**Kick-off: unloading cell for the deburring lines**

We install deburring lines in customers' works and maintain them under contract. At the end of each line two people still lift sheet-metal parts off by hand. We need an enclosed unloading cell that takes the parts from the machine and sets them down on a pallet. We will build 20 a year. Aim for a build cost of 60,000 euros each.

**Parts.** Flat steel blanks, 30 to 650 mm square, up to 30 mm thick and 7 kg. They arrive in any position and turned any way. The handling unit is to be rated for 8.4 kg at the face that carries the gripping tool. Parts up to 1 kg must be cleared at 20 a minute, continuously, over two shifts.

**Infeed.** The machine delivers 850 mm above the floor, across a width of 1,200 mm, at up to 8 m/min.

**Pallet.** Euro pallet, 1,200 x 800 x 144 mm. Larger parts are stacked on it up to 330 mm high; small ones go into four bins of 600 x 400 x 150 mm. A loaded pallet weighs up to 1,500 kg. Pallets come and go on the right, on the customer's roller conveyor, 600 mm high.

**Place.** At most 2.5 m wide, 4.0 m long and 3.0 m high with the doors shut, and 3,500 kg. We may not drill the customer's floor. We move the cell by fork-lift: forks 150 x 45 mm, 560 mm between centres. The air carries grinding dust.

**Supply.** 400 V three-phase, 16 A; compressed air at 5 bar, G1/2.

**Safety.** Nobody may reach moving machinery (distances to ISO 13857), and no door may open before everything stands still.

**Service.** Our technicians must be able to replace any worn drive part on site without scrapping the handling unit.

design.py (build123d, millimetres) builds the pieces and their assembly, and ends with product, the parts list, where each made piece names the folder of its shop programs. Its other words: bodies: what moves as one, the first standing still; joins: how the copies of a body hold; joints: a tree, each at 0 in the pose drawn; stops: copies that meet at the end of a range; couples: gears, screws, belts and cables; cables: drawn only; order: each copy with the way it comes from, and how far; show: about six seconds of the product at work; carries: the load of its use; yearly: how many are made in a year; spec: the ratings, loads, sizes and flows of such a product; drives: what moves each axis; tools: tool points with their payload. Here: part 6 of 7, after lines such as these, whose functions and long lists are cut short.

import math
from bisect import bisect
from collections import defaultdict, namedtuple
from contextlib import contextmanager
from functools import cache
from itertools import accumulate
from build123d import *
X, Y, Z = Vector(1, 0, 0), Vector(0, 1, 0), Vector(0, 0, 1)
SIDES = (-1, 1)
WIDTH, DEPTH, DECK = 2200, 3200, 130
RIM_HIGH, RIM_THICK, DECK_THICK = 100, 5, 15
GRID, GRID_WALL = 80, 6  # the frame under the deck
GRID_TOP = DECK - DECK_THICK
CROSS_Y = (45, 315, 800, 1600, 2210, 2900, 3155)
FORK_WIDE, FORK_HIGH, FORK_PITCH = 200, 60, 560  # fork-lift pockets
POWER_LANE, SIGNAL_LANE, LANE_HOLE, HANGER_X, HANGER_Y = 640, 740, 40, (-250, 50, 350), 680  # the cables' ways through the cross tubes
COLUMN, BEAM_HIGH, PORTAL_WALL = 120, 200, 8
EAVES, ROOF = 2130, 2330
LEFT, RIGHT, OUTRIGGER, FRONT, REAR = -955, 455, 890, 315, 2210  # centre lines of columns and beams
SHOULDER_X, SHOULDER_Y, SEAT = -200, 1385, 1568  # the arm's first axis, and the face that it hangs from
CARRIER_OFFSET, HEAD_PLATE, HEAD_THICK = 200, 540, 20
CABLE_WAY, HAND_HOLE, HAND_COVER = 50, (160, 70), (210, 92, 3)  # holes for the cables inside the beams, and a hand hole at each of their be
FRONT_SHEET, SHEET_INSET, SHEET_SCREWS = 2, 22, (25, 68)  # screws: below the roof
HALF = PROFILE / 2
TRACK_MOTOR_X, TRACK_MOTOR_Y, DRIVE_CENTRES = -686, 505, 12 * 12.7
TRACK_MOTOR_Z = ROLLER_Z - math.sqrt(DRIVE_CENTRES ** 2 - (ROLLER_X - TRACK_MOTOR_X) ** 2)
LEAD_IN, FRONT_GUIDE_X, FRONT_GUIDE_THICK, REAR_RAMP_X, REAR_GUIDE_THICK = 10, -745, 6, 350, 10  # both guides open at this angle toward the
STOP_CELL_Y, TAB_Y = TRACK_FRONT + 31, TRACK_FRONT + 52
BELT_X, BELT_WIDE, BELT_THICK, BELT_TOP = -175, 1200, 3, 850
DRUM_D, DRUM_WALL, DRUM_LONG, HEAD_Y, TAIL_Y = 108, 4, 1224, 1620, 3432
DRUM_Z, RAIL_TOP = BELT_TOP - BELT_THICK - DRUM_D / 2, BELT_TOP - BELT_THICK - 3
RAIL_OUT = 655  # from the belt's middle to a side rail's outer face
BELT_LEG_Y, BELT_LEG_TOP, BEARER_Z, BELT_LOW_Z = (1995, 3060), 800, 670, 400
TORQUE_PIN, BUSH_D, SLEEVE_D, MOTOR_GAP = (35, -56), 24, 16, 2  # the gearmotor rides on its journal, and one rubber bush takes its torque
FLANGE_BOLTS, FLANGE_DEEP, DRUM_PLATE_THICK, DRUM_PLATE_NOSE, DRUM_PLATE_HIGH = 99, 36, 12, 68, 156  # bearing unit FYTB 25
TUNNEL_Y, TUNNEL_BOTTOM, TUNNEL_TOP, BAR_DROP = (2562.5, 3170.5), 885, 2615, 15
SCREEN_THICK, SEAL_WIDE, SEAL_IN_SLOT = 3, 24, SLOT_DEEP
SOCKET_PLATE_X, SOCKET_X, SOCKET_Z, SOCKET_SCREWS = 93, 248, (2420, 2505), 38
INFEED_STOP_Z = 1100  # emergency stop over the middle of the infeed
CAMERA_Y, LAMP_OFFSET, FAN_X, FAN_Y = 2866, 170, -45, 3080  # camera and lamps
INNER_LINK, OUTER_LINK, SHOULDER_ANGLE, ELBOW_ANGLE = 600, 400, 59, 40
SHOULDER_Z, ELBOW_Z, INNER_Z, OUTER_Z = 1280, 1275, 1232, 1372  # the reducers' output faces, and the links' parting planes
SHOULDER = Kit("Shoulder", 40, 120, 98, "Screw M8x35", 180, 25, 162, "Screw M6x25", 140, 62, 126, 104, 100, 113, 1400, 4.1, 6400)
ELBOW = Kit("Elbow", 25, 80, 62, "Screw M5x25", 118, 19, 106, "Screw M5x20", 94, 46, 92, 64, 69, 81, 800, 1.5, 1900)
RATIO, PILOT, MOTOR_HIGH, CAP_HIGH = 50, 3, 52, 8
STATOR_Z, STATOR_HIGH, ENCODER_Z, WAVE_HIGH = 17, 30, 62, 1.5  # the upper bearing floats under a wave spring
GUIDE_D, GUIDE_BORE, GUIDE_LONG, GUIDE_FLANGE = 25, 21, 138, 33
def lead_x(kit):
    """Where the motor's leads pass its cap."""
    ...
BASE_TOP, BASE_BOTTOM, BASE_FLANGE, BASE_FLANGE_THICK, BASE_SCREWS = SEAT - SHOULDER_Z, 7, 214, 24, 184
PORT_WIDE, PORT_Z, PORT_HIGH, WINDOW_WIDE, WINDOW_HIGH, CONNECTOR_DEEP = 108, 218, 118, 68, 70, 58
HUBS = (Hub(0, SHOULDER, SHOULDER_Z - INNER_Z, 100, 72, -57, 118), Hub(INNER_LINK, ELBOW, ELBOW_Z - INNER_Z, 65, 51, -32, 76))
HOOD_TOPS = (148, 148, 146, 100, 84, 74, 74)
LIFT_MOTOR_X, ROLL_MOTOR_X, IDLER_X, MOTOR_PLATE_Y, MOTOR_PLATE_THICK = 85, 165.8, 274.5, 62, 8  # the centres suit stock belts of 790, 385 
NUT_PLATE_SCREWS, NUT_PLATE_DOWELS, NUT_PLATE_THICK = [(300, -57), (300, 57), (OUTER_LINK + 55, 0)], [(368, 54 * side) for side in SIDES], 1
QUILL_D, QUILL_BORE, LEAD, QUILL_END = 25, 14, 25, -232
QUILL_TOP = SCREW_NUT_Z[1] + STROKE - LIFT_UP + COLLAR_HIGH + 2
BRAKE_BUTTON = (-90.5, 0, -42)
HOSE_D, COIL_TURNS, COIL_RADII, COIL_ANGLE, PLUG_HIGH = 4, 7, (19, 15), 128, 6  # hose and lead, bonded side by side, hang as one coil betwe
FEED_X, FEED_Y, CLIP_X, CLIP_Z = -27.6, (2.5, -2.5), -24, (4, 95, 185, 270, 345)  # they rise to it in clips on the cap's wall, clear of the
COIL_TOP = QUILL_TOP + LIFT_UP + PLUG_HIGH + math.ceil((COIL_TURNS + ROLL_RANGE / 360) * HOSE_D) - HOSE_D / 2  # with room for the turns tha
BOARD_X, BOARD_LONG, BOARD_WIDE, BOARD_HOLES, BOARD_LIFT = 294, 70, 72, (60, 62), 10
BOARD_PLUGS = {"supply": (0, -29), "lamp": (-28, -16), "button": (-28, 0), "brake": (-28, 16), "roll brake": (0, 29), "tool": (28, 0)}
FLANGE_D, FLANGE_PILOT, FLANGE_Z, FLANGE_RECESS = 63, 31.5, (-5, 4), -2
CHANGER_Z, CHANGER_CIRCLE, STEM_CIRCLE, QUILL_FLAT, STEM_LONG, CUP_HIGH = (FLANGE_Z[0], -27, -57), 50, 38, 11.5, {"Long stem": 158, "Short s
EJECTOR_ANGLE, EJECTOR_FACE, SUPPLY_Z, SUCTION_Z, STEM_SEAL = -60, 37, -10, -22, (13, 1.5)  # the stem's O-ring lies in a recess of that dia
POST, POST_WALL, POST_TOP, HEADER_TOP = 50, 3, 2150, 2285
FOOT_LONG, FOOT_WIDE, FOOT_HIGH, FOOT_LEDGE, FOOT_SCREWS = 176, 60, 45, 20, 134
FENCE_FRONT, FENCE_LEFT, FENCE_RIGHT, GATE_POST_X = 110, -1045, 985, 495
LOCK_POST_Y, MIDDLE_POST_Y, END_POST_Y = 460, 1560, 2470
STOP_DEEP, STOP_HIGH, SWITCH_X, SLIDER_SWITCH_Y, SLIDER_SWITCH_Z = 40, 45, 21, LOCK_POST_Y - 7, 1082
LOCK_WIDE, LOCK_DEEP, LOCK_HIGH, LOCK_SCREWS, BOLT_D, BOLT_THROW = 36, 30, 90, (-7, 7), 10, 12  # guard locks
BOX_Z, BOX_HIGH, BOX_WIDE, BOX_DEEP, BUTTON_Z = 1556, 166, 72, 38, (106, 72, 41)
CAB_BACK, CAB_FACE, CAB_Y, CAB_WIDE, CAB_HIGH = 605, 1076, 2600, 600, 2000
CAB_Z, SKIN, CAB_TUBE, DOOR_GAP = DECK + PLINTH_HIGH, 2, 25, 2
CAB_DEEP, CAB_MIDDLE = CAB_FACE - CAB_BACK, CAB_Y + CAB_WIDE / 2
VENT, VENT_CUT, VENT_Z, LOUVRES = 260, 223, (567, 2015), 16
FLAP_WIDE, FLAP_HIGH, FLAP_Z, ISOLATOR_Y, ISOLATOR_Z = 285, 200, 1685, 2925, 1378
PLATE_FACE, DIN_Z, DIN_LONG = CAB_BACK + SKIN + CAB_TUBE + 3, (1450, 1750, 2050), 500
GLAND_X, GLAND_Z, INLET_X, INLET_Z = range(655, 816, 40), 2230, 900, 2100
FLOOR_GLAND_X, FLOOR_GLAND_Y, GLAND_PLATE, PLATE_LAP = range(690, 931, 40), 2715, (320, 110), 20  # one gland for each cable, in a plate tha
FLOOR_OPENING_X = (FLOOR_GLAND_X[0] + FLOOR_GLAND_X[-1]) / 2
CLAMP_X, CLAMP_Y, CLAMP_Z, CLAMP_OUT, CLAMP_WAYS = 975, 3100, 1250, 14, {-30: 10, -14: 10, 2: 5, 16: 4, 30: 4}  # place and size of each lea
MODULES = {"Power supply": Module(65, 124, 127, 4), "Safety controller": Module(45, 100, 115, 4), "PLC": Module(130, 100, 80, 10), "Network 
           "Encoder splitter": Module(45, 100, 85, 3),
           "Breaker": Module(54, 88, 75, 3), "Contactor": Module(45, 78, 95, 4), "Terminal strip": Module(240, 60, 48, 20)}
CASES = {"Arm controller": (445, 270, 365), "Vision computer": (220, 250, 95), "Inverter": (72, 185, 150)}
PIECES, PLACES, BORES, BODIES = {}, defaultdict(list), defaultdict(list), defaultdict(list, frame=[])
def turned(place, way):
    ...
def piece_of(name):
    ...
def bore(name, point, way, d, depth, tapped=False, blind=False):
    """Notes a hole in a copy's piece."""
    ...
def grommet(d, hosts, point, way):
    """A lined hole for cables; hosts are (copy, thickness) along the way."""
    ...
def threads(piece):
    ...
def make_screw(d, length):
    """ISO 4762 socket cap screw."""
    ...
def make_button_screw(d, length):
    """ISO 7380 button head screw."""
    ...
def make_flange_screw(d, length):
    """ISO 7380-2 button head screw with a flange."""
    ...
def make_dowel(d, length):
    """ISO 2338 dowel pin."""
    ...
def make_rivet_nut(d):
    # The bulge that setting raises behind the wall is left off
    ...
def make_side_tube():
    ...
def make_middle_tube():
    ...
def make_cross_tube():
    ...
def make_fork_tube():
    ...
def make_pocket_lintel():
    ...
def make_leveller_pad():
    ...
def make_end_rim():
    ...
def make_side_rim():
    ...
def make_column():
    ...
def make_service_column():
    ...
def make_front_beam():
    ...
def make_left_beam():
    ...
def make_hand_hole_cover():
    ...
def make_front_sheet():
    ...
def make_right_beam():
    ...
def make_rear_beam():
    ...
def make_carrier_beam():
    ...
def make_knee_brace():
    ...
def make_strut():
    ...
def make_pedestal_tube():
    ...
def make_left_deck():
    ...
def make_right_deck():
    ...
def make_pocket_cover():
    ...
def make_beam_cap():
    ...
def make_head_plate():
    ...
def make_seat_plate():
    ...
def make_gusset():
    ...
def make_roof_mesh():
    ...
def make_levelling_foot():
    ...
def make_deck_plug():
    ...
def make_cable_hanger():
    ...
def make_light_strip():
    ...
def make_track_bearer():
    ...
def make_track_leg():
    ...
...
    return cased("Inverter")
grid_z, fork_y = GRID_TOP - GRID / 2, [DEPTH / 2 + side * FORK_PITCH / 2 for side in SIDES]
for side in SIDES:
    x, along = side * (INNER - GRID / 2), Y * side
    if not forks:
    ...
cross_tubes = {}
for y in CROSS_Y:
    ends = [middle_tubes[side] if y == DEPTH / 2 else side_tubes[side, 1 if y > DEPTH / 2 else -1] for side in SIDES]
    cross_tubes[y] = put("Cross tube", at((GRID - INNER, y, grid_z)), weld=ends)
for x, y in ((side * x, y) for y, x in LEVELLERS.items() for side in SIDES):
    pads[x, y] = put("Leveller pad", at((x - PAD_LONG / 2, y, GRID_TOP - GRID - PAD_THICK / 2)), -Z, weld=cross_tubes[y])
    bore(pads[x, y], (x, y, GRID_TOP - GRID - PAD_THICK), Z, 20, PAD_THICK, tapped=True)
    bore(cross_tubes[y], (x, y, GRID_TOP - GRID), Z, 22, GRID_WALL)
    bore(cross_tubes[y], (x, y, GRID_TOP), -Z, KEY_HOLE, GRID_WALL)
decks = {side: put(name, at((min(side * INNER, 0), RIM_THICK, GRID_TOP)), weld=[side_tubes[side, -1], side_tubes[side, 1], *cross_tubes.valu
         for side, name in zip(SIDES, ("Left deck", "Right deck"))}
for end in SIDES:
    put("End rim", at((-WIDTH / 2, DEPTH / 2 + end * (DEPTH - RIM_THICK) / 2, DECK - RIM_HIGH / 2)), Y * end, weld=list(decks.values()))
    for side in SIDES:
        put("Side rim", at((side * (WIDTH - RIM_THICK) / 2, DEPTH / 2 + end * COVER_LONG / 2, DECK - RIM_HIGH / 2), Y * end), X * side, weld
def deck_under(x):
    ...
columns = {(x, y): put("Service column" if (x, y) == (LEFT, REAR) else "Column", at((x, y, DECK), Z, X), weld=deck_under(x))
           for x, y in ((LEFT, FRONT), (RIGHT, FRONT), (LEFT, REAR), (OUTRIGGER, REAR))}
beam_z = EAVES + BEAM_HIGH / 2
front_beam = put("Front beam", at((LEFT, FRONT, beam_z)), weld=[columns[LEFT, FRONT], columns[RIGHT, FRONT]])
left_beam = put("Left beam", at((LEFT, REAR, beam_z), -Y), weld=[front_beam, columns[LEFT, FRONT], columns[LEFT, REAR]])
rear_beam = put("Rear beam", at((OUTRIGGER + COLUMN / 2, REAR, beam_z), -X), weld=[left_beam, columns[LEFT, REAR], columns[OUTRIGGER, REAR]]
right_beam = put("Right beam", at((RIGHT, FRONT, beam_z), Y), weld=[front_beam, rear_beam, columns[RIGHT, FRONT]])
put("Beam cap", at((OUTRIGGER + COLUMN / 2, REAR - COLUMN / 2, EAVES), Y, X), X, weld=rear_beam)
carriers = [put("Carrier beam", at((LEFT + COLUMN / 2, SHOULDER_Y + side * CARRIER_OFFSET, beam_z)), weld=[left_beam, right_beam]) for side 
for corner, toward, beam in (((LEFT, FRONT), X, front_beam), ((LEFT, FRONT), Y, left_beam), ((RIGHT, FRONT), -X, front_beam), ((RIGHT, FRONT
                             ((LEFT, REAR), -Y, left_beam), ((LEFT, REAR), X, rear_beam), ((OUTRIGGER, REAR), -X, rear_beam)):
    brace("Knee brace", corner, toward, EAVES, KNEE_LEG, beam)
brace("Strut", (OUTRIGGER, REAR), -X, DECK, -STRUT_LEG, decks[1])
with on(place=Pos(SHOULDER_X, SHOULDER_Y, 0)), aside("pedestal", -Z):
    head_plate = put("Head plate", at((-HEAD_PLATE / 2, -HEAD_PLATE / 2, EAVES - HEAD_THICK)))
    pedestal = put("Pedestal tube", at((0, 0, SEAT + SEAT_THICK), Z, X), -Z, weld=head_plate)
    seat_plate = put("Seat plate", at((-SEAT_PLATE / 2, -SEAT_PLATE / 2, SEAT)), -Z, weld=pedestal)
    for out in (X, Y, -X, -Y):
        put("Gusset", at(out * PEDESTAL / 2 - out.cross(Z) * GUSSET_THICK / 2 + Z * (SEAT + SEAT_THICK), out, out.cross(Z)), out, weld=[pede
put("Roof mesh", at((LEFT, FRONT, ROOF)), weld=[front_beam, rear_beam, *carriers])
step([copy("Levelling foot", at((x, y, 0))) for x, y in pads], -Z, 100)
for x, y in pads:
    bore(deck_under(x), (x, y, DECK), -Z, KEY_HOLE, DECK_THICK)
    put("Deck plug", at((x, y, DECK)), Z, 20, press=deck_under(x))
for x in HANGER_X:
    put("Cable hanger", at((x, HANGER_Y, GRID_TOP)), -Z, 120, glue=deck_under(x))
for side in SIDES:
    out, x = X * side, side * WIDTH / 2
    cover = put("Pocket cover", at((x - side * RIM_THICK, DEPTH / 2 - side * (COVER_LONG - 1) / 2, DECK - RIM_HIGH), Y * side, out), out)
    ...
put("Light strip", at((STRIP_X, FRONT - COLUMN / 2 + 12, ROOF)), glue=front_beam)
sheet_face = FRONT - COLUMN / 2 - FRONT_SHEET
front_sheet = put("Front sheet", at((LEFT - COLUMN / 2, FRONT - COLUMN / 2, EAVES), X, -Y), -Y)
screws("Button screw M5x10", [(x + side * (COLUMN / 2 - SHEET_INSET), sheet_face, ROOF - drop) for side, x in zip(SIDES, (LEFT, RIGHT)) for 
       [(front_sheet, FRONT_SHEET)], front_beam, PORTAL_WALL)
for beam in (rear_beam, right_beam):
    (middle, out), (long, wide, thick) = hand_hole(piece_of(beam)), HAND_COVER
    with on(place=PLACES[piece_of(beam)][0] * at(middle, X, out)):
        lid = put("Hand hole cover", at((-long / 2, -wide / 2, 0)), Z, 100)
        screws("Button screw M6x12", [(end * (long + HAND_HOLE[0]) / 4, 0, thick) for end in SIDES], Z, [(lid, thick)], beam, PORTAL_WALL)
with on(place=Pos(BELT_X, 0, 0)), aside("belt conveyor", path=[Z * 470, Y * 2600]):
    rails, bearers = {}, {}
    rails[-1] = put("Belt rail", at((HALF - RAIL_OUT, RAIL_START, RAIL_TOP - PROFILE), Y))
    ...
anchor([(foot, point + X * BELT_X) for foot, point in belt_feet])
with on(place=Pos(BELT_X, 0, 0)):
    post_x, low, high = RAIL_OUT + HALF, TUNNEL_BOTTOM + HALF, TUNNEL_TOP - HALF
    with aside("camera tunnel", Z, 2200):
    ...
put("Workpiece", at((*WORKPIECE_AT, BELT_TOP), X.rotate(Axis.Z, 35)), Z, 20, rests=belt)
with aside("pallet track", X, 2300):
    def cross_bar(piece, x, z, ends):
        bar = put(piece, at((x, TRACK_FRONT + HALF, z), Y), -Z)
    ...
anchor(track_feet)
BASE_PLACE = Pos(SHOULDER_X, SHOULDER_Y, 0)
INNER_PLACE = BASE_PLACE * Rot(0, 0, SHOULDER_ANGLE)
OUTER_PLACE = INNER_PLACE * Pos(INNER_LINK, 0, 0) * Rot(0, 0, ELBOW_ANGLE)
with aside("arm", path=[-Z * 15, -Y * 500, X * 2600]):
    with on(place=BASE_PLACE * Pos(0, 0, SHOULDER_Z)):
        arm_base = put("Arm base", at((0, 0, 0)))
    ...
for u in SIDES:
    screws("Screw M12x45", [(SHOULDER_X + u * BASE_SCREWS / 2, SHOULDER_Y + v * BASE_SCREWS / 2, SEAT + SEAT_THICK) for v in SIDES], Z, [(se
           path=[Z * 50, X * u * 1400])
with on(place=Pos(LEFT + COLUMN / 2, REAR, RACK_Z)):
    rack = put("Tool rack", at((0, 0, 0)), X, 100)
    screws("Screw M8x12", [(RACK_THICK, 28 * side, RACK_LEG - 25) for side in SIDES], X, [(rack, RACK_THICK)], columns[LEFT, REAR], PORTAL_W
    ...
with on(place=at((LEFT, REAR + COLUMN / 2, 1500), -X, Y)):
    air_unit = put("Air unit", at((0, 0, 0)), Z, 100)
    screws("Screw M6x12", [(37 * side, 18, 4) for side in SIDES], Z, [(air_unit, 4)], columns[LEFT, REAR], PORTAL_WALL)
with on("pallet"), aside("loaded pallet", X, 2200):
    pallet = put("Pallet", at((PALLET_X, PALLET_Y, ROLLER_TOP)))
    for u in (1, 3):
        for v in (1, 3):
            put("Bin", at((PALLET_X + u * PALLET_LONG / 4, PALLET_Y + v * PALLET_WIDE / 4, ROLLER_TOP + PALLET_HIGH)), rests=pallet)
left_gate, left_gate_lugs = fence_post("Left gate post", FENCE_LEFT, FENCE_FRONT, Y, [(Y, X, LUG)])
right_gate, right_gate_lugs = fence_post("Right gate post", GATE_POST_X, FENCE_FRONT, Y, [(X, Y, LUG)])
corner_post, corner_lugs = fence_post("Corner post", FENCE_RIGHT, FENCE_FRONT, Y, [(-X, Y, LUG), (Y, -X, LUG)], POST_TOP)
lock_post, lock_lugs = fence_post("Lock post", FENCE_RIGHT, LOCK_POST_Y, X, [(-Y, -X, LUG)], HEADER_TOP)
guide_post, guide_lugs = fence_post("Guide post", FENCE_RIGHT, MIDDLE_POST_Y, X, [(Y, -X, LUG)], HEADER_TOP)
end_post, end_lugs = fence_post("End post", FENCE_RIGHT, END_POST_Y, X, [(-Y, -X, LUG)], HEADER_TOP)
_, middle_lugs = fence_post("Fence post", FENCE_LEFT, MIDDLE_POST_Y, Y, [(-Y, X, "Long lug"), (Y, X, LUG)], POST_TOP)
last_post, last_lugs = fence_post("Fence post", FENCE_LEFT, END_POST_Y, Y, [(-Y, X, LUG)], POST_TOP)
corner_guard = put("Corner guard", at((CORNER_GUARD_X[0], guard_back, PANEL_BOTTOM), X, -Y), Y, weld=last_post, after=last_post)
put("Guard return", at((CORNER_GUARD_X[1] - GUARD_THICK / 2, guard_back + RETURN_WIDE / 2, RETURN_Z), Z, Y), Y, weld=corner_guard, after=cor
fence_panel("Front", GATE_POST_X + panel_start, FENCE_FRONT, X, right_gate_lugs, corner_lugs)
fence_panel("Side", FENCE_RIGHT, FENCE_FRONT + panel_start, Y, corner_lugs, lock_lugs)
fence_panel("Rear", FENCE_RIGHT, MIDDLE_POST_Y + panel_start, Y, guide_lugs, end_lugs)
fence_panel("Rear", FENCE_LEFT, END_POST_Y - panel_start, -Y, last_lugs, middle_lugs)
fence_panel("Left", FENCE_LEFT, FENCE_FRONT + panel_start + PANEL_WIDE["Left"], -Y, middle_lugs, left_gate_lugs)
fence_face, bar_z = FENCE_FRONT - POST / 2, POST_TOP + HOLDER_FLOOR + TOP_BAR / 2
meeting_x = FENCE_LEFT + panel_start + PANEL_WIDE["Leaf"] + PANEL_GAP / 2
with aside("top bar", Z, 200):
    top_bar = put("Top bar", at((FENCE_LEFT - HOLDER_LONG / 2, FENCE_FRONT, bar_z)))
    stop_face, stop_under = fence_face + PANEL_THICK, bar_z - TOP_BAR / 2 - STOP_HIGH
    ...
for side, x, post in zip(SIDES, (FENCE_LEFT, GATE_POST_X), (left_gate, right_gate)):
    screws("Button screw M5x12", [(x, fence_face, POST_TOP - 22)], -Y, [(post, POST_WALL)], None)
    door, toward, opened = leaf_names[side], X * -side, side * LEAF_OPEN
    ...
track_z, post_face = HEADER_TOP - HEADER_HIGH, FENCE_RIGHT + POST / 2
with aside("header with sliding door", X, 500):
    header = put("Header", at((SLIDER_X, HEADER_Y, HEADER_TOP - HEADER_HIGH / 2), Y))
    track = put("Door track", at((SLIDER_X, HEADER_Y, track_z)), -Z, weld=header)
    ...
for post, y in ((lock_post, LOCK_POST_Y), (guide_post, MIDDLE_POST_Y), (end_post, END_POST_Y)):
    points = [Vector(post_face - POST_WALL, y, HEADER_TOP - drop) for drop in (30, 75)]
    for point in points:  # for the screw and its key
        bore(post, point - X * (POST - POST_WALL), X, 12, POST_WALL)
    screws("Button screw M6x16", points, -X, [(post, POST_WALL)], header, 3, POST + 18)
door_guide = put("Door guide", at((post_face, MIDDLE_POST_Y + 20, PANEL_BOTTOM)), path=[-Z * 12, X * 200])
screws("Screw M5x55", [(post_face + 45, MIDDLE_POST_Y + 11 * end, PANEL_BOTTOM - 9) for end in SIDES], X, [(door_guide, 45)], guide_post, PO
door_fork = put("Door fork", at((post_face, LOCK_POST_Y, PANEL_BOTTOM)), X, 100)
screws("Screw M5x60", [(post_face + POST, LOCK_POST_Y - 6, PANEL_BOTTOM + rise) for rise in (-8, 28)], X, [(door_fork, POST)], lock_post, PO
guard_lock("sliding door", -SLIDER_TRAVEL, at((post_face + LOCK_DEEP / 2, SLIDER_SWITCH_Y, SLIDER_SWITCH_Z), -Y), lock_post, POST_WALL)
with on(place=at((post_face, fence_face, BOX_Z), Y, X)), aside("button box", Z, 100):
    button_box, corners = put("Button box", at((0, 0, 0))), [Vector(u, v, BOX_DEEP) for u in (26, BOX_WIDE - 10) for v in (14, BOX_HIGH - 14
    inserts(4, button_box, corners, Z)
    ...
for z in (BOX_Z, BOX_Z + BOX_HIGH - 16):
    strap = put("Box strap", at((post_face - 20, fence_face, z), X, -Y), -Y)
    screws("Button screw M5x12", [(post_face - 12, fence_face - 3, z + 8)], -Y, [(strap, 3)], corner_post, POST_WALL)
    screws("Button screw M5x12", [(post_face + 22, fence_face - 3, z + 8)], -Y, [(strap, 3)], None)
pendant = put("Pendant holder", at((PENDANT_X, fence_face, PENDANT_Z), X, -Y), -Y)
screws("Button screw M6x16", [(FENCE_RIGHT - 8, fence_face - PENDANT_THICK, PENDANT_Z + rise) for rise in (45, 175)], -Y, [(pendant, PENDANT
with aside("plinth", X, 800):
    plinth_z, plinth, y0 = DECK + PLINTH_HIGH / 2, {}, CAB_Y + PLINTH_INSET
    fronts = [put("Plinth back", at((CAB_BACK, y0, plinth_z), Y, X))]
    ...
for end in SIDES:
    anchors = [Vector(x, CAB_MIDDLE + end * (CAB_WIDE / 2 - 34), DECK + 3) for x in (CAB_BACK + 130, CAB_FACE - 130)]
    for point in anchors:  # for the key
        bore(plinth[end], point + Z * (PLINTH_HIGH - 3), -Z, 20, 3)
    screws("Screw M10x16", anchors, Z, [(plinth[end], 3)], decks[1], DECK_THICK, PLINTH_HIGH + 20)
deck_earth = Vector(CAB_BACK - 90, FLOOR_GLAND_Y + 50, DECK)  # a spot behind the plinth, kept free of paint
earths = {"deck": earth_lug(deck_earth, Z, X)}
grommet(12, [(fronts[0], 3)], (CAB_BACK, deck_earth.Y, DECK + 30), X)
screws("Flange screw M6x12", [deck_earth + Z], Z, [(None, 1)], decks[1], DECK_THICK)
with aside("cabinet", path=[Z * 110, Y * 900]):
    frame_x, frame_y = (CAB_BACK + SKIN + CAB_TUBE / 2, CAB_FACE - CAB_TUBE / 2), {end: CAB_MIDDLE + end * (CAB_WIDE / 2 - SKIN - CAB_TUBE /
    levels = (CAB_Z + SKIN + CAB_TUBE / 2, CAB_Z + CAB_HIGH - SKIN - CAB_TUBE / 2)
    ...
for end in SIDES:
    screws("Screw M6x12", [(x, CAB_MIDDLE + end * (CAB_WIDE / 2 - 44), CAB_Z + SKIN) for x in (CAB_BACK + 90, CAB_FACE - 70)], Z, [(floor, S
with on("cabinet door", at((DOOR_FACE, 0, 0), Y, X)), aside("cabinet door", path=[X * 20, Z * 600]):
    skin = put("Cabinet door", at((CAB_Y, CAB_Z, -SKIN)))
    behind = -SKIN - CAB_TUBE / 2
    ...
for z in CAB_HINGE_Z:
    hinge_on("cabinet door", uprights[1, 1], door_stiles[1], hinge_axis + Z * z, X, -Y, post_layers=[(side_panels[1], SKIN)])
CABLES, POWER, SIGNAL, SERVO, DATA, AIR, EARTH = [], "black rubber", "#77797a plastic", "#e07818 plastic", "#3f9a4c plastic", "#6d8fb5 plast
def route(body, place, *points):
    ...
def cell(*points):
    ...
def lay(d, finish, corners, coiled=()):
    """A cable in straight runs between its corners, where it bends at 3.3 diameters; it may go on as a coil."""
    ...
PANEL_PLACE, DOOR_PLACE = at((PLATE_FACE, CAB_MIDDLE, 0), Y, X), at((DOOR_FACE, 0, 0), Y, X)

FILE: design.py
def terminal(device, pole, level, row=1):
    """From a device's terminal out to a level in front of the mounting plate; row 1 is its upper row."""
    (u, v), piece = devices[device], piece_of(device)
    if piece == "Arm controller":
        return route("frame", PANEL_PLACE, (u - 200 + 60 * pole, v + CASES[piece][1] / 2, level), (u - 200 + 60 * pole, v + CASES[piece][1] / 2 + 90, level))
    if piece in CASES:
        wide, high, deep = CASES[piece]
        point = (u - wide / 2 + 12 + 16 * pole, v - high / 4 + 20 * row, deep)
    else:
        wide, high, deep, poles = MODULES[piece]
        point = (u + wide * (pole + 0.5) / poles, v + row * 0.375 * high, 0.7 * deep - 5)
    return route("frame", PANEL_PLACE, point, (*point[:2], level))


def wire(d, finish, level, start, end):
    lay(d, finish, terminal(*start[:2], level, *start[2:]) + terminal(*end[:2], level, *end[2:])[::-1])


def on_door(*points):
    return route("cabinet door", DOOR_PLACE, *points)


def to_door(way, finish, start, end):
    """A lead that hangs in a loop between the clamps on the cabinet's side and on its door."""
    y, behind = CAB_Y + CAB_WIDE - SKIN - CLAMP_OUT, -SKIN - CLAMP_OUT
    lay(CLAMP_WAYS[way], finish, start + cell(*((CLAMP_X + way, y, CLAMP_Z + rise) for rise in (150, 0, -200))) + on_door(*((CLAMP_Y + way, CLAMP_Z + rise, behind) for rise in (-200, 0, 70))) + end)


# In the cabinet
for way, side, start in ((-30, -1, terminal("Breaker-1", 1, 290)), (-14, 1, cell(inlet_at - Y * 35, inlet_at - Y * 120))):
    to_door(way, POWER, start, on_door(*((ISOLATOR_Y + 14 * side, ISOLATOR_Z + 20 * side, -SKIN - deep) for deep in (140, 70))))
to_door(2, DATA, terminal("Network switch-1", 1, 270), on_door((CAB_MIDDLE + 15, FLAP_Z, -80), (CAB_MIDDLE + 15, FLAP_Z, -30)))
to_door(16, SIGNAL, terminal("Terminal strip-1", 19, 280, -1),
        on_door((CLAMP_Y + 16, CLAMP_Z + 70, -60), (CAB_MIDDLE + 60, 900, -60), (CAB_MIDDLE + 60, VENT_Z[0] + VENT_CUT / 2 - 0.5, -60)))
to_door(30, EARTH, terminal("Terminal strip-1", 17, 300), earths["door"])
for pole, end in ((13, -1), (15, 1)):
    lay(4, EARTH, terminal("Terminal strip-1", pole, 170) + earths[end])
to_floor = cell((FLOOR_OPENING_X - 20, FLOOR_GLAND_Y - 30, 400), (FLOOR_OPENING_X - 20, CAB_MIDDLE - 80, 400))
to_deck = cell(*((FLOOR_GLAND_X[0], FLOOR_GLAND_Y, z) for z in (410, 230)), *((x, deck_earth.Y, DECK + 30) for x in (FLOOR_GLAND_X[0], CAB_BACK - 12)))
for pole, y, end in ((14, 67, to_floor + earths["floor"]), (17, 60, to_deck + earths["deck"])):
    lay(4, EARTH, terminal("Terminal strip-1", pole, 132, -1) + cell(*((PLATE_FACE + 132, CAB_Y + y, z) for z in (1300, 450))) + end)
lay(4, EARTH, cell(inlet_at + Vector(-14, -35, 0), inlet_at + Vector(-14, -200, 0)) + terminal("Terminal strip-1", 18, INLET_X - 14 - PLATE_FACE)[::-1])
for d, finish, level, start, end in (
        (8, POWER, 110, ("Breaker-1", 0), ("Breaker-2", 1)), (8, POWER, 125, ("Breaker-2", 0), ("Breaker-3", 1)), (8, POWER, 140, ("Breaker-1", 1, -1), ("Contactor-1", 0)),
        (8, POWER, 155, ("Contactor-1", 0, -1), ("Contactor-2", 0)), (8, POWER, 215, ("Contactor-2", 0, -1), ("Arm controller-1", 5)),
        (8, POWER, 200, ("Breaker-2", 1, -1), ("Inverter-1", 0)), (8, POWER, 185, ("Inverter-1", 1), ("Inverter-2", 0)), (8, POWER, 165, ("Breaker-3", 1, -1), ("Power supply-1", 1)),
        (8, SIGNAL, 150, ("Power supply-1", 0, -1), ("Terminal strip-1", 0, -1)), (4, SIGNAL, 238, ("Terminal strip-1", 4, -1), ("Safety controller-1", 0)),
        (4, SIGNAL, 238, ("Terminal strip-1", 11, -1), ("PLC-1", 0)), (4, SIGNAL, 238, ("Terminal strip-1", 16, -1), ("Network switch-1", 0)),
        (4, SIGNAL, 246, ("Terminal strip-1", 2, -1), ("Vision computer-1", 3)), (4, SIGNAL, 180, ("Safety controller-1", 2), ("Contactor-1", 3, -1)),
        (4, SIGNAL, 188, ("Safety controller-1", 3), ("Contactor-2", 3, -1)), (4, SIGNAL, 254, ("Safety controller-1", 2, -1), ("Arm controller-1", 2)),
        (4, SIGNAL, 222, ("Safety controller-1", 3, -1), ("Inverter-1", 2)), (4, SIGNAL, 172, ("Safety controller-1", 3), ("Inverter-2", 2)),
        (5, DATA, 140, ("Network switch-1", 0, -1), ("PLC-1", 8, -1)), (5, DATA, 262, ("Network switch-1", 1, -1), ("Vision computer-1", 10)),
        (5, DATA, 130, ("Vision computer-1", 8, -1), ("Arm controller-1", 2)), (5, DATA, 208, ("PLC-1", 9, -1), ("Inverter-2", 3)),
        (5, DATA, 194, ("PLC-1", 7, -1), ("Inverter-1", 3)), (5, SIGNAL, 276, ("Terminal strip-1", 6, -1), ("Arm controller-1", 1)),
        (4, SIGNAL, 238, ("Terminal strip-1", 18, -1), ("Encoder splitter-1", 0)), (5, DATA, 178, ("Encoder splitter-1", 1, -1), ("Inverter-1", 3, -1)),
        (5, DATA, 284, ("Encoder splitter-1", 2, -1), ("Arm controller-1", 4))):
    wire(d, finish, level, start, end)


# Through the portal's beams
def upper_gland(start, k, shift=0):
    x = GLAND_X[k] + shift
    return start + cell((max(x, PLATE_FACE + 70), CAB_Y + 110, GLAND_Z - 110), (x, CAB_Y + 110, GLAND_Z), (x, CAB_Y - 30, GLAND_Z))


carrier_y, drop_x, connector_top = SHOULDER_Y + CARRIER_OFFSET, SHOULDER_X - 215, SHOULDER_Z + PORT_Z + 64
arm_x = GLAND_X[-1]
for x in (arm_x, LEFT + 150):
    grommet(CABLE_WAY, [(rear_beam, PORTAL_WALL)], (x, REAR + COLUMN / 2, beam_z), -Y)
grommet(CABLE_WAY, [(rear_beam, PORTAL_WALL)], (RIGHT, REAR - COLUMN / 2, beam_z), Y)
grommet(CABLE_WAY, [(right_beam, PORTAL_WALL)], (RIGHT - COLUMN / 2, carrier_y, beam_z), X)
grommet(CABLE_WAY, [(head_plate, HEAD_THICK), (carriers[1], PORTAL_WALL)], (drop_x, carrier_y, EAVES - HEAD_THICK), Z)


def to_arm(shift, y):
    x = SHOULDER_X - BASE_FLANGE / 2 - 36
    return cell((RIGHT, REAR, beam_z + shift), (RIGHT, carrier_y, beam_z + shift), (drop_x - shift, carrier_y, beam_z + shift), (drop_x - shift, carrier_y, EAVES - 100),
                (x, SHOULDER_Y + y, connector_top + 120), (x, SHOULDER_Y + y, connector_top))


lay(16, POWER, terminal("Arm controller-1", 0, arm_x - PLATE_FACE) + cell((arm_x, CAB_MIDDLE - 200, GLAND_Z), (arm_x, CAB_Y - 30, GLAND_Z), (arm_x, REAR, beam_z)) + to_arm(0, 24))
lay(8, AIR, cell((LEFT + 28, REAR + COLUMN / 2 + 33, 1500), (LEFT + 150, REAR + COLUMN / 2 + 33, 1500), (LEFT + 150, REAR + COLUMN / 2 + 33, beam_z + 14), (LEFT + 150, REAR, beam_z + 14)) + to_arm(14, -22))
lay(4, SIGNAL, upper_gland(terminal("PLC-1", 4, 190), 2, -5)
    + cell((GLAND_X[2] - 5, CAB_Y - 110, GLAND_Z), (arm_x, REAR + 130, beam_z + 16), (arm_x, REAR + 20, beam_z + 16), (LEFT + 136, REAR + 20, beam_z),
           (LEFT + 136, REAR + COLUMN / 2 + 50, beam_z), (LEFT + 136, REAR + COLUMN / 2 + 50, 1520), (LEFT + 28, REAR + COLUMN / 2 + 50, 1520)))
strip_foot, lock_back = Vector(RIGHT - 160, FRONT - COLUMN / 2 + 20, ROOF), Vector(meeting_x + SWITCH_X, stop_face + STOP_DEEP + LOCK_DEEP, lock_z + 70)
lay(4, SIGNAL, cell(*(lock_back + Vector(u, v, -52) for u, v in ((0, 0), (0, 20), (-2 * SWITCH_X, 20), (-2 * SWITCH_X, 0)))))
bore(front_beam, strip_foot, -Z, 8, PORTAL_WALL)
grommet(12, [(front_sheet, FRONT_SHEET), (front_beam, PORTAL_WALL)], (meeting_x, sheet_face, EAVES + 30), Y)
for start, shift, end in ((terminal("PLC-1", 2, 200), -3.5, [(strip_foot.X, strip_foot.Y, beam_z - 16), strip_foot]),
                          (terminal("Safety controller-1", 1, 210), 3.5, [(meeting_x + 80, FRONT, EAVES + 30), (meeting_x, FRONT, EAVES + 30), (meeting_x, sheet_face - 25, EAVES + 30), lock_back + Y * 25, lock_back])):
    lay(5, SIGNAL, upper_gland(start, 3, shift) + cell((GLAND_X[3] + shift, CAB_Y - 80, GLAND_Z), (arm_x + shift, REAR + 130, beam_z - 16), (arm_x + shift, REAR + shift, beam_z - 16),
                                                       (RIGHT + shift, REAR + shift, beam_z - 16), (RIGHT + shift, FRONT + shift, beam_z - 16), *end))

# To the camera tunnel
tunnel_x, tunnel_y, lamp_x, lamp_z = BELT_X + RAIL_OUT + HALF, CAMERA_Y - 100, BELT_X + BELT_WIDE / 2 - 30, TUNNEL_TOP - 36
grommet(32, [(screens["Right screen"], SCREEN_THICK)], (tunnel_x + SCREEN_THICK / 2, tunnel_y, GLAND_Z), -X)


def into_tunnel(d, finish, start, k, shift, lane, drop, x, *end):
    """Out of a gland, round the cabinet's back corner and through the tunnel's right screen as far as x."""
    y, z = CAB_Y - 75 - lane, GLAND_Z - drop
    lay(d, finish, upper_gland(start, k, shift) + cell((GLAND_X[k] + shift, y, z), (tunnel_x + 62 - lane, y, z), (tunnel_x + 62 - lane, tunnel_y + lane, z), (x, tunnel_y + lane, z), *end))


into_tunnel(7, DATA, terminal("Vision computer-1", 5, 165), 2, 1, 5, 0, lamp_x, (lamp_x, tunnel_y + 5, lamp_z - 130), (BELT_X + 120, CAMERA_Y, TUNNEL_TOP - 50), (BELT_X + 31, CAMERA_Y, TUNNEL_TOP - 50))
into_tunnel(7, SIGNAL, terminal("Terminal strip-1", 3, 70), 1, 0, -5, 0, lamp_x, (lamp_x, tunnel_y - 5, lamp_z - 130), (lamp_x, CAMERA_Y - LAMP_OFFSET, lamp_z - 70), (lamp_x, CAMERA_Y - LAMP_OFFSET, lamp_z))
into_tunnel(5, DATA, terminal("Encoder splitter-1", 2, 160), 0, 3.5, 4, 8, lamp_x - 20, (lamp_x - 20, tunnel_y + 4, lamp_z - 110), (BELT_X + 120, CAMERA_Y, TUNNEL_TOP - 30), (BELT_X + 31, CAMERA_Y, TUNNEL_TOP - 30))
stop_back = infeed_stop + Vector(BELT_X, -21, 0)
into_tunnel(5, SIGNAL, terminal("Safety controller-1", 1, 218), 0, -3.5, -4, 8, tunnel_x - 35, (tunnel_x - 35, stop_back.Y - 30, GLAND_Z - 60), (tunnel_x - 35, stop_back.Y - 30, INFEED_STOP_Z), stop_back - Y * 30, stop_back)
lay(5, SIGNAL, cell(*((lamp_x - 30, CAMERA_Y + end * LAMP_OFFSET, lamp_z - drop) for end, drop in ((-1, 0), (-1, 30), (1, 30), (1, 0)))))
lay(4, SIGNAL, cell((FAN_X + 60, CAMERA_Y + LAMP_OFFSET, lamp_z), (FAN_X + 60, CAMERA_Y + LAMP_OFFSET, lamp_z - 25), (FAN_X, FAN_Y, lamp_z - 25), (FAN_X, FAN_Y, TUNNEL_TOP + 4)))
for end, z in zip(SIDES, SOCKET_Z):
    lay(5, DATA, cell((BELT_X + 12 * end, CAMERA_Y - 31, TUNNEL_TOP - 55), (BELT_X + 12 * end, CAMERA_Y - 80, TUNNEL_TOP - 55), (SOCKET_X, TUNNEL_Y[0] + 70, z), (SOCKET_X, face_y + 6, z)))


# Under the deck
def under_deck(d, finish, start, k, lane, x, y, *end, via=()):
    """From a terminal through a gland in the cabinet's floor, along a lane through the cross tubes and over the fork tubes, and up through the deck."""
    gland_x, tubes = FLOOR_GLAND_X[k], [(middle, GRID, grid_z) for middle in CROSS_Y] + [(middle, FORK_WIDE, GRID_TOP - (GRID - FORK_HIGH) / 2) for middle in fork_y]
    grommet(22, [(decks[1], DECK_THICK)], (gland_x, FLOOR_GLAND_Y, DECK), -Z)
    if x == FENCE_RIGHT:  # on through a post's foot
        bore(deck_under(x), (x, y, DECK), -Z, 16, DECK_THICK)
    else:
        grommet(22, [(deck_under(x), DECK_THICK)], (x, y, DECK), -Z)
    way = [(lane, middle - side * (wide / 2 + 25), z) for middle, wide, z in sorted(tubes, reverse=True) if y < middle < FLOOR_GLAND_Y for side in SIDES]
    lay(d, finish, start + cell((start[-1][1].X, CAB_Y + 48, 860), (gland_x, CAB_Y + 48, 480), (gland_x, FLOOR_GLAND_Y, 400), (gland_x, FLOOR_GLAND_Y, grid_z), *way, *via, (x, y, grid_z), *end))

for x, first in ((POWER_LANE, HANGER_Y), (SIGNAL_LANE, FENCE_FRONT)):
    for y, side in ((y, side) for y in CROSS_Y if first < y < FLOOR_GLAND_Y for side in SIDES):
        grommet(LANE_HOLE, [(cross_tubes[y], GRID_WALL)], (x, y + side * GRID / 2, grid_z), -Y * side)
belt_box, track_box = Vector(BELT_X + RAIL_OUT + DRUM_PLATE_THICK + MOTOR_GAP + 60, HEAD_Y + 135, DRUM_Z - 162), Vector(TRACK_MOTOR_X + 145, TRACK_MOTOR_Y + 50, TRACK_MOTOR_Z - 75)
riser_y, belt_encoder = BELT_LEG_Y[0] + 60, Vector(belt_box.X, HEAD_Y + 187, DRUM_Z - 95)
under_deck(10, SERVO, terminal("Inverter-1", 1, 190, -1), 1, POWER_LANE - 6, belt_box.X, riser_y, (belt_box.X, riser_y, belt_box.Z), belt_box)
under_deck(10, SERVO, terminal("Inverter-2", 1, 205, -1), 2, POWER_LANE + 6, track_box.X, track_box.Y, track_box, via=[(x, HANGER_Y, grid_z) for x in (POWER_LANE + 6, track_box.X)])
under_deck(6, DATA, terminal("Encoder splitter-1", 0, 225, -1), 3, SIGNAL_LANE - 11, belt_box.X + 40, riser_y - 30, (belt_box.X + 40, riser_y - 30, belt_encoder.Z), belt_encoder + Y * 80, belt_encoder)
bore(shelf, (680, 1238, shelf_top), -Z, 12, 5)
under_deck(7, SIGNAL, terminal("PLC-1", 2, 140, -1), 4, SIGNAL_LANE - 4, 680, 1120, (680, 1120, DECK + 40), (680, 1238, DECK + 70), (680, 1238, shelf_top))
bore(cover, (-770, STOP_CELL_Y - 3, cover_top), -Z, 8, 3)
lay(4, SIGNAL, cell(*((x, STOP_CELL_Y - 3, z) for x, z in ((-770, cover_top), (-770, 540), (-815, 540), (-815, 345), (-500, 345), (-400, 430), (680, 430))), (680, 1230, 430), (680, 1230, shelf_top + 55)))
shift_lead = shift_cell + Y * 3
bore(rear_guide, shift_lead, -Z, 8, REAR_GUIDE_THICK)
lay(4, SIGNAL, cell(shift_lead, (shift_lead.X, shift_lead.Y, 430), (695, shift_lead.Y, 430), (695, 1230, 430), (695, 1230, shelf_top + 55)))
for d, pole, lane, post, y, z, end in ((7, 0, 3.5, corner_post, FENCE_FRONT, BOX_Z + 130, [(post_face + 10, FENCE_FRONT, BOX_Z + 130), (post_face + 16, fence_face + BOX_WIDE / 2, BOX_Z + BUTTON_Z[0] + 10)]),
                                       (5, 1, 10.5, lock_post, LOCK_POST_Y, SLIDER_SWITCH_Z + 70, [(post_face, SLIDER_SWITCH_Y, SLIDER_SWITCH_Z + 70)])):
    bore(post, (post_face, end[0][1], z), -X, 10, POST_WALL)
    under_deck(d, SIGNAL, terminal("Safety controller-1", pole, 150 + 15 * pole, -1), 5 + pole, SIGNAL_LANE + lane, FENCE_RIGHT, y, (FENCE_RIGHT, y, DECK + 100), (FENCE_RIGHT - 8, end[0][1], z), *end)
bore(button_box, (post_face, FENCE_FRONT, BOX_Z + 130), X, 13, 3)
bore("Post foot-1", (FENCE_LEFT, FENCE_FRONT, DECK + FOOT_HIGH), -Z, 16, FOOT_HIGH)
for a, b in zip(BUTTON_Z, BUTTON_Z[1:]):
    lay(2, SIGNAL, cell(*((post_face + w, fence_face + BOX_WIDE / 2, BOX_Z + v) for v, w in ((a - 4, BOX_DEEP - 20), (a - 4, 8), (b + 4, 8), (b + 4, BOX_DEEP - 20)))))

# In the arm: through the guide tubes of shoulder and elbow, and down the quill's bore
in_base, in_link, in_hood = BASE_PLACE * Pos(0, 0, SHOULDER_Z), INNER_PLACE * Pos(0, 0, INNER_Z), OUTER_PLACE * Pos(0, 0, OUTER_Z)
plug_x, board_top, cap_top = -BASE_FLANGE / 2, NUT_PLATE_THICK + BOARD_LIFT + 1.6, ELBOW_Z - OUTER_Z + ELBOW.high + MOTOR_HIGH + CAP_HIGH


def to_hood(u, v, rise):
    """One strand of the harness; u and v are its place in the bundle."""
    up, down = Vector(u, v, 0).rotate(Axis.Z, SHOULDER_ANGLE), Vector(-u, v, 0).rotate(Axis.Z, -ELBOW_ANGLE)
    return (route("frame", in_base, (plug_x, up.Y * 3, PORT_Z + up.X * 3), up + Z * (PORT_Z + up.X * 3), up + Z * GUIDE_LONG)
            + route("inner link", in_link, (u, v, HUBS[0].face), (u, v, u), (INNER_LINK - u, v, u), (INNER_LINK - u, v, HUBS[1].face))
            + route("outer link", in_hood, down + Z * (ELBOW_Z - OUTER_Z + GUIDE_LONG), down + Z * rise))


def hooded(*points):
    return route("outer link", in_hood, *points)


shoulder_cap = SHOULDER.high + MOTOR_HIGH + CAP_HIGH
lay(6, SERVO, route("frame", in_base, (plug_x, 0, PORT_Z - 26), (lead_x(SHOULDER), 0, PORT_Z - 26), (lead_x(SHOULDER), 0, SHOULDER.high + STATOR_Z + STATOR_HIGH)))
lay(4, DATA, route("frame", in_base, (plug_x, 20, PORT_Z + 26), (34, 20, PORT_Z + 26), (34, 0, shoulder_cap + 40), (34, 0, shoulder_cap + 9)))
lay(4, SERVO, to_hood(-4.6, -4.6, 80) + hooded((lead_x(ELBOW), 0, 80), (lead_x(ELBOW), 0, ELBOW_Z - OUTER_Z + ELBOW.high + STATOR_Z + STATOR_HIGH)))
for u, x, y, rise in ((4.6, LIFT_MOTOR_X, 62, 80), (-4.6, ROLL_MOTOR_X, 66, 90)):
    lay(6, SERVO, to_hood(u, 4.6, rise) + hooded((40, y - 8, rise), (x, y, rise - 2), (x, y, MOTOR_PLATE_THICK + 31), (x, 40, MOTOR_PLATE_THICK + 31)))
plugs = {name: Vector(BOARD_X + x, y, board_top) for name, (x, y) in BOARD_PLUGS.items()}
lay(6, SIGNAL, to_hood(4.6, -4.6, 70) + hooded((40, -52, 70), (200, -52, 66), plugs["supply"] + Z * 38, plugs["supply"]))
lay(4, SIGNAL, hooded(plugs["brake"], plugs["brake"] + Z * 32, (210, 48, 54), (LIFT_MOTOR_X + 40, 48, 60), (LIFT_MOTOR_X, 48, 70), (LIFT_MOTOR_X, 30, 70)))
lay(4, SIGNAL, hooded(plugs["lamp"], plugs["lamp"] + Z * 40, (215, -42, 76), (40, -42, 100), (0, 0, 100), (0, 0, HOOD_TOPS[0] - 26.5)))
lay(4, SIGNAL, hooded(plugs["button"], plugs["button"] + Z * 26, (215, -58, 50), (0, -58, 40), (-56, -20, 20), (-56, 0, BRAKE_BUTTON[2]), Vector(BRAKE_BUTTON) + X * 20))
lay(4, SIGNAL, hooded(plugs["roll brake"], plugs["roll brake"] + Z * 44, (240, 10, 66), (ROLL_MOTOR_X + 30, 10, 66)))
lay(4, DATA, to_hood(0, -8.3, 55) + hooded((0, -42, 55), (34, -30, 55), (34, 0, 55), (34, 0, cap_top + 9)))
in_tool = OUTER_PLACE * Pos(OUTER_LINK, 0, OUTER_Z + QUILL_END)


def coil(radius):
    """From the cap's top down to the quill's plug, by quarter turns; it takes up the quill's stroke and its turns."""
    quarters, low = 4 * COIL_TURNS, QUILL_TOP + PLUG_HIGH / 2
    fall, places = (COIL_TOP - low) / quarters, [in_hood * Pos(OUTER_LINK, 0, 0) * Rot(0, 0, COIL_ANGLE - 90 * k) for k in range(quarters + 1)]
    return [("quill" if k > quarters - 4 else "outer link", (place * Pos(radius, 0, COIL_TOP - k * fall)).position, turned(place, Vector(0, -radius * math.pi / 2, -fall * (0 < k < quarters)).normalized()))
            for k, place in enumerate(places)]


for finish, y, radius, v, start in zip((SIGNAL, AIR), FEED_Y, COIL_RADII, (4.5, 0), (hooded(plugs["tool"], plugs["tool"] + Z * 30), to_hood(0, 0, 62) + hooded((40, -45, 62), (215, -45, 62)))):
    top, *turns = coil(radius)
    lay(HOSE_D, finish, start + hooded(*((OUTER_LINK + FEED_X, y, z) for z in (56, COIL_TOP))) + [top[:2]], turns)
    lay(HOSE_D, finish, route("quill", in_tool, (0, v, QUILL_TOP - QUILL_END - 12), (0, v, FLANGE_RECESS - 0.2)))
lay(4, SIGNAL, route("quill", in_tool * Rot(0, 0, EJECTOR_ANGLE) * Pos(0, 0, CHANGER_Z[1] + 11), (12, 33, 0), (18, 50, 0), (46, 50, 0), (46, 14, 0)))

for name, piece in PIECES.items():
    if "bought" in piece and threads(name):
        piece["threads"] = piece.get("threads", []) + threads(name)


def copies(piece, shape):
    return [place * shape for place in PLACES[piece]]


if __name__ == "__main__":
    assembly = Compound(children=[
        *copies("Fork tube", make_fork_tube()),  # Fork tube
        *copies("Middle tube", make_middle_tube()),  # Middle tube
        *copies("Side tube", make_side_tube()),  # Side tube
        *copies("Pocket lintel", make_pocket_lintel()),  # Pocket lintel
        *copies("Cross tube", make_cross_tube()),  # Cross tube
        *copies("Leveller pad", make_leveller_pad()),  # Leveller pad
        *copies("Left deck", make_left_deck()),  # Left deck
        *copies("Right deck", make_right_deck()),  # Right deck
        *copies("End rim", make_end_rim()),  # End rim
        *copies("Side rim", make_side_rim()),  # Side rim
        *copies("Column", make_column()),  # Column
        *copies("Service column", make_service_column()),  # Service column
        *copies("Front beam", make_front_beam()),  # Front beam
        *copies("Left beam", make_left_beam()),  # Left beam
        *copies("Rear beam", make_rear_beam()),  # Rear beam
        *copies("Right beam", make_right_beam()),  # Right beam
        *copies("Beam cap", make_beam_cap()),  # Beam cap
        *copies("Carrier beam", make_carrier_beam()),  # Carrier beam
        *copies("Knee brace", make_knee_brace()),  # Knee brace
        *copies("Strut", make_strut()),  # Strut
        *copies("Head plate", make_head_plate()),  # Head plate
        *copies("Pedestal tube", make_pedestal_tube()),  # Pedestal tube
        *copies("Seat plate", make_seat_plate()),  # Seat plate
        *copies("Gusset", make_gusset()),  # Gusset
        *copies("Roof mesh", make_roof_mesh()),  # Roof mesh
        *copies("Levelling foot", make_levelling_foot()),  # Levelling foot
        *copies("Deck plug", make_deck_plug()),  # Deck plug
        *copies("Cable hanger", make_cable_hanger()),  # Cable hanger
        *copies("Pocket cover", make_pocket_cover()),  # Pocket cover
        *copies("Button screw M6x12", make_button_screw(6, 12)),  # Button screw M6x12
        *copies("Light strip", make_light_strip()),  # Light strip
        *copies("Front sheet", make_front_sheet()),  # Front sheet
        *copies("Button screw M5x10", make_button_screw(5, 10)),  # Button screw M5x10
        *copies("Hand hole cover", make_hand_hole_cover()),  # Hand hole cover
        *copies("Belt rail", make_belt_rail()),  # Belt rail
        *copies("Bed cross bar", make_bed_cross_bar()),  # Bed cross bar
        *copies("Flange screw M10x70", make_flange_screw(10, 70)),  # Flange screw M10x70
        *copies("Belt bed", make_belt_bed()),  # Belt bed
        *copies("Belt edge strip", make_belt_edge_strip()),  # Belt edge strip
        *copies("Slot nut M6", make_slot_nut(6)),  # Slot nut M6
        *copies("Button screw M6x16", make_button_screw(6, 16)),  # Button screw M6x16
        *copies("Front belt leg", make_front_belt_leg()),  # Front belt leg
        *copies("Slot nut M8", make_slot_nut(8)),  # Slot nut M8
        *copies("Flange screw M8x55", make_flange_screw(8, 55)),  # Flange screw M8x55
        *copies("Belt bearer", make_belt_bearer()),  # Belt bearer
        *copies("Rear belt leg", make_rear_belt_leg()),  # Rear belt leg
        *copies("Flange screw M10x110", make_flange_screw(10, 110)),  # Flange screw M10x110
        *copies("Wide bar", make_wide_bar()),  # Wide bar
        *copies("Frame foot", make_frame_foot()),  # Frame foot
        *copies("Drum tube", make_drum_tube()),  # Drum tube
        *copies("Drum journal", make_drum_journal()),  # Drum journal
        *copies("Drum disc", make_drum_disc()),  # Drum disc
        *copies("Drive journal", make_drive_journal()),  # Drive journal
        *copies("Drum lagging", make_drum_lagging()),  # Drum lagging
        *copies("Bearing plate", make_bearing_plate()),  # Bearing plate
        *copies("Bearing housing", make_bearing_housing()),  # Bearing housing
        *copies("Bearing insert", make_bearing_insert()),  # Bearing insert
        *copies("Screw M10x25", make_screw(10, 25)),  # Screw M10x25
        *copies("Bearing set screw", make_bearing_set_screw()),  # Bearing set screw
        *copies("Flange screw M8x22", make_flange_screw(8, 22)),  # Flange screw M8x22
        *copies("Drive plate", make_drive_plate()),  # Drive plate
        *copies("Torque bush", make_torque_bush()),  # Torque bush
        *copies("Torque sleeve", make_torque_sleeve()),  # Torque sleeve
        *copies("Drum key", make_drum_key()),  # Drum key
        *copies("Belt gearmotor", make_belt_gearmotor()),  # Belt gearmotor
        *copies("Belt motor hub", make_belt_motor_hub()),  # Belt motor hub
        *copies("Screw M10x30", make_screw(10, 30)),  # Screw M10x30
        *copies("Tail plate", make_tail_plate()),  # Tail plate
        *copies("Nip bar", make_nip_bar()),  # Nip bar
        *copies("Button screw M5x20", make_button_screw(5, 20)),  # Button screw M5x20
        *copies("Belt", make_belt()),  # Belt
        *copies("Tension block", make_tension_block()),  # Tension block
        *copies("Screw M8x30", make_screw(8, 30)),  # Screw M8x30
        *copies("Tension screw", make_tension_screw()),  # Tension screw
        *copies("Tension nut", make_tension_nut()),  # Tension nut
        *copies("Nip guard", make_nip_guard()),  # Nip guard
        *copies("Button screw M4x10", make_button_screw(4, 10)),  # Button screw M4x10
        *copies("Rear guard", make_rear_guard()),  # Rear guard
        *copies("Side guard", make_side_guard()),  # Side guard
        *copies("Screw M8x20", make_screw(8, 20)),  # Screw M8x20
        *copies("Tunnel post", make_tunnel_post()),  # Tunnel post
        *copies("Deep bar", make_deep_bar()),  # Deep bar
        *copies("Front screen", make_front_screen()),  # Front screen
        *copies("Wide seal", make_wide_seal()),  # Wide seal
        *copies("Right screen", make_right_screen()),  # Right screen
        *copies("Side seal", make_side_seal()),  # Side seal
        *copies("Rear screen", make_rear_screen()),  # Rear screen
        *copies("Left screen", make_left_screen()),  # Left screen
        *copies("Stop collar", make_stop_collar()),  # Stop collar
        *copies("Stop button", make_stop_button()),  # Stop button
        *copies("Button nut", make_button_nut()),  # Button nut
        *copies("Socket plate", make_socket_plate()),  # Socket plate
        *copies("Camera socket", make_camera_socket()),  # Camera socket
        *copies("Button screw M6x10", make_button_screw(6, 10)),  # Button screw M6x10
        *copies("Tunnel roof", make_tunnel_roof()),  # Tunnel roof
        *copies("Camera", make_camera()),  # Camera
        *copies("Line lamp", make_line_lamp()),  # Line lamp
        *copies("Roof fan", make_roof_fan()),  # Roof fan
        *copies("Rivet nut M4", make_rivet_nut(4)),  # Rivet nut M4
        *copies("Screw M4x25", make_screw(4, 25)),  # Screw M4x25
        *copies("Workpiece", make_workpiece()),  # Workpiece
        *copies("Track bearer", make_track_bearer()),  # Track bearer
        *copies("Track cross bar", make_track_cross_bar()),  # Track cross bar
        *copies("Front channel", make_front_channel()),  # Front channel
        *copies("Track leg", make_track_leg()),  # Track leg
        *copies("Rear channel", make_rear_channel()),  # Rear channel
        *copies("Shelf cross bar", make_shelf_cross_bar()),  # Shelf cross bar
        *copies("Shelf bar", make_shelf_bar()),  # Shelf bar
        *copies("Shelf", make_shelf()),  # Shelf
        *copies("Junction box", make_junction_box()),  # Junction box
        *copies("Screw M4x16", make_screw(4, 16)),  # Screw M4x16
        *copies("Track motor plate", make_track_motor_plate()),  # Track motor plate
        *copies("Button screw M8x20", make_button_screw(8, 20)),  # Button screw M8x20
        *copies("Track gearmotor", make_track_gearmotor()),  # Track gearmotor
        *copies("Track motor shaft", make_track_motor_shaft()),  # Track motor shaft
        *copies("Motor spacer", make_motor_spacer()),  # Motor spacer
        *copies("Roller axle", make_roller_axle()),  # Roller axle
        *copies("Roller", make_roller()),  # Roller
        *copies("Button screw M8x16", make_button_screw(8, 16)),  # Button screw M8x16
        *copies("Drive chain", make_drive_chain()),  # Drive chain
        *copies("Roller chain", make_roller_chain()),  # Roller chain
        *copies("Chain cover", make_chain_cover()),  # Chain cover
        *copies("Front pallet guide", make_front_pallet_guide()),  # Front pallet guide
        *copies("Rivet nut M6", make_rivet_nut(6)),  # Rivet nut M6
        *copies("Button screw M6x20", make_button_screw(6, 20)),  # Button screw M6x20
        *copies("Pallet guide", make_pallet_guide()),  # Pallet guide
        *copies("Button screw M6x25", make_button_screw(6, 25)),  # Button screw M6x25
        *copies("Rear pallet guide", make_rear_pallet_guide()),  # Rear pallet guide
        *copies("Guide angle", make_guide_angle()),  # Guide angle
        *copies("Photocell", make_photocell()),  # Photocell
        *copies("Screw M4x12", make_screw(4, 12)),  # Screw M4x12
        *copies("Stop plate", make_stop_plate()),  # Stop plate
        *copies("Pallet stop", make_pallet_stop()),  # Pallet stop
        *copies("Button screw M10x30", make_button_screw(10, 30)),  # Button screw M10x30
        *copies("Track end cap", make_track_end_cap()),  # Track end cap
        *copies("Arm base", make_arm_base()),  # Arm base
        *copies("Dowel 10x24", make_dowel(10, 24)),  # Dowel 10x24
        *copies("Arm connector", make_arm_connector()),  # Arm connector
        *copies("Screw M5x20", make_screw(5, 20)),  # Screw M5x20
        *copies("Shoulder reducer", make_shoulder_reducer()),  # Shoulder reducer
        *copies("Shoulder flexspline", make_shoulder_flexspline()),  # Shoulder flexspline
        *copies("Shoulder wave generator", make_shoulder_wave_generator()),  # Shoulder wave generator
        *copies("Shoulder motor housing", make_shoulder_motor_housing()),  # Shoulder motor housing
        *copies("Shoulder stator", make_shoulder_stator()),  # Shoulder stator
        *copies("Rotor shaft", make_rotor_shaft()),  # Rotor shaft
        *copies("Shoulder rotor", make_shoulder_rotor()),  # Shoulder rotor
        *copies("Motor bearing outer", make_motor_bearing_outer()),  # Motor bearing outer
        *copies("Motor bearing inner", make_motor_bearing_inner()),  # Motor bearing inner
        *copies("Rotor spacer", make_rotor_spacer()),  # Rotor spacer
        *copies("Wave spring", make_wave_spring()),  # Wave spring
        *copies("Shoulder motor cap", make_shoulder_motor_cap()),  # Shoulder motor cap
        *copies("Screw M5x70", make_screw(5, 70)),  # Screw M5x70
        *copies("Encoder ring", make_encoder_ring()),  # Encoder ring
        *copies("Encoder head", make_encoder_head()),  # Encoder head
        *copies("Screw M3x16", make_screw(3, 16)),  # Screw M3x16
        *copies("Guide tube", make_guide_tube()),  # Guide tube
        *copies("Shoulder seal", make_shoulder_seal()),  # Shoulder seal
        *copies("Screw M6x25", make_screw(6, 25)),  # Screw M6x25
        *copies("Inner link", make_inner_link()),  # Inner link
        *copies("Outer link", make_outer_link()),  # Outer link
        *copies("Elbow reducer", make_elbow_reducer()),  # Elbow reducer
        *copies("Elbow flexspline", make_elbow_flexspline()),  # Elbow flexspline
        *copies("Elbow wave generator", make_elbow_wave_generator()),  # Elbow wave generator
        *copies("Elbow motor housing", make_elbow_motor_housing()),  # Elbow motor housing
        *copies("Elbow stator", make_elbow_stator()),  # Elbow stator
        *copies("Elbow rotor", make_elbow_rotor()),  # Elbow rotor
        *copies("Elbow motor cap", make_elbow_motor_cap()),  # Elbow motor cap
        *copies("Elbow seal", make_elbow_seal()),  # Elbow seal
        *copies("Brake button", make_brake_button()),  # Brake button
        *copies("Spline nut race", make_spline_nut_race()),  # Spline nut race
        *copies("Spline nut", make_spline_nut()),  # Spline nut
        *copies("Roll pulley", make_roll_pulley()),  # Roll pulley
        *copies("Screw M4x30", make_screw(4, 30)),  # Screw M4x30
        *copies("Idler bearing outer", make_idler_bearing_outer()),  # Idler bearing outer
        *copies("Idler bearing inner", make_idler_bearing_inner()),  # Idler bearing inner
        *copies("Idler shaft", make_idler_shaft()),  # Idler shaft
        *copies("Idler key", make_idler_key()),  # Idler key
        *copies("Idler pinion", make_idler_pinion()),  # Idler pinion
        *copies("Set screw", make_set_screw()),  # Set screw
        *copies("Idler wheel", make_idler_wheel()),  # Idler wheel
        *copies("Tension hub", make_tension_hub()),  # Tension hub
        *copies("Tension roller", make_tension_roller()),  # Tension roller
        *copies("Screw M5x40", make_screw(5, 40)),  # Screw M5x40
        *copies("Second roll belt", make_second_roll_belt()),  # Second roll belt
        *copies("Servo plate", make_servo_plate()),  # Servo plate
        *copies("Lift servo", make_lift_servo()),  # Lift servo
        *copies("Lift servo shaft", make_lift_servo_shaft()),  # Lift servo shaft
        *copies("Screw M5x16", make_screw(5, 16)),  # Screw M5x16
        *copies("Lift motor pulley", make_lift_motor_pulley()),  # Lift motor pulley
        *copies("Screw M6x20", make_screw(6, 20)),  # Screw M6x20
        *copies("Lift belt", make_lift_belt()),  # Lift belt
        *copies("Roll servo", make_roll_servo()),  # Roll servo
        *copies("Roll servo shaft", make_roll_servo_shaft()),  # Roll servo shaft
        *copies("Roll motor pulley", make_roll_motor_pulley()),  # Roll motor pulley
        *copies("First roll belt", make_first_roll_belt()),  # First roll belt
        *copies("Nut plate", make_nut_plate()),  # Nut plate
        *copies("Screw nut race", make_screw_nut_race()),  # Screw nut race
        *copies("Screw nut", make_screw_nut()),  # Screw nut
        *copies("Quill", make_quill()),  # Quill
        *copies("Lift pulley", make_lift_pulley()),  # Lift pulley
        *copies("Dowel 5x16", make_dowel(5, 16)),  # Dowel 5x16
        *copies("Quill collar", make_quill_collar()),  # Quill collar
        *copies("Quill plug", make_quill_plug()),  # Quill plug
        *copies("Board spacer", make_board_spacer()),  # Board spacer
        *copies("Link board", make_link_board()),  # Link board
        *copies("Screw M3x20", make_screw(3, 20)),  # Screw M3x20
        *copies("Hood", make_hood()),  # Hood
        *copies("Insert M5", make_insert_m5()),  # Insert M5
        *copies("Quill cap", make_quill_cap()),  # Quill cap
        *copies("Insert M4", make_insert_m4()),  # Insert M4
        *copies("Status lamp", make_status_lamp()),  # Status lamp
        *copies("Lamp nut", make_lamp_nut()),  # Lamp nut
        *copies("Screw M5x50", make_screw(5, 50)),  # Screw M5x50
        *copies("Screw M8x35", make_screw(8, 35)),  # Screw M8x35
        *copies("Shoulder lid", make_shoulder_lid()),  # Shoulder lid
        *copies("Button screw M4x12", make_button_screw(4, 12)),  # Button screw M4x12
        *copies("Screw M5x25", make_screw(5, 25)),  # Screw M5x25
        *copies("Elbow lid", make_elbow_lid()),  # Elbow lid
        *copies("Changer head", make_changer_head()),  # Changer head
        *copies("Changer ball", make_changer_ball()),  # Changer ball
        *copies("Tool flange", make_tool_flange()),  # Tool flange
        *copies("Dowel 6x12", make_dowel(6, 12)),  # Dowel 6x12
        *copies("Screw M6x16", make_screw(6, 16)),  # Screw M6x16
        *copies("Changer plate", make_changer_plate()),  # Changer plate
        *copies("Ejector", make_ejector()),  # Ejector
        *copies("Stem seal", make_stem_seal()),  # Stem seal
        *copies("Long stem", make_long_stem()),  # Long stem
        *copies("Small cup", make_small_cup()),  # Small cup
        *copies("Tool set screw", make_tool_set_screw()),  # Tool set screw
        *copies("Screw M12x45", make_screw(12, 45)),  # Screw M12x45
        *copies("Tool rack", make_tool_rack()),  # Tool rack
        *copies("Screw M8x12", make_screw(8, 12)),  # Screw M8x12
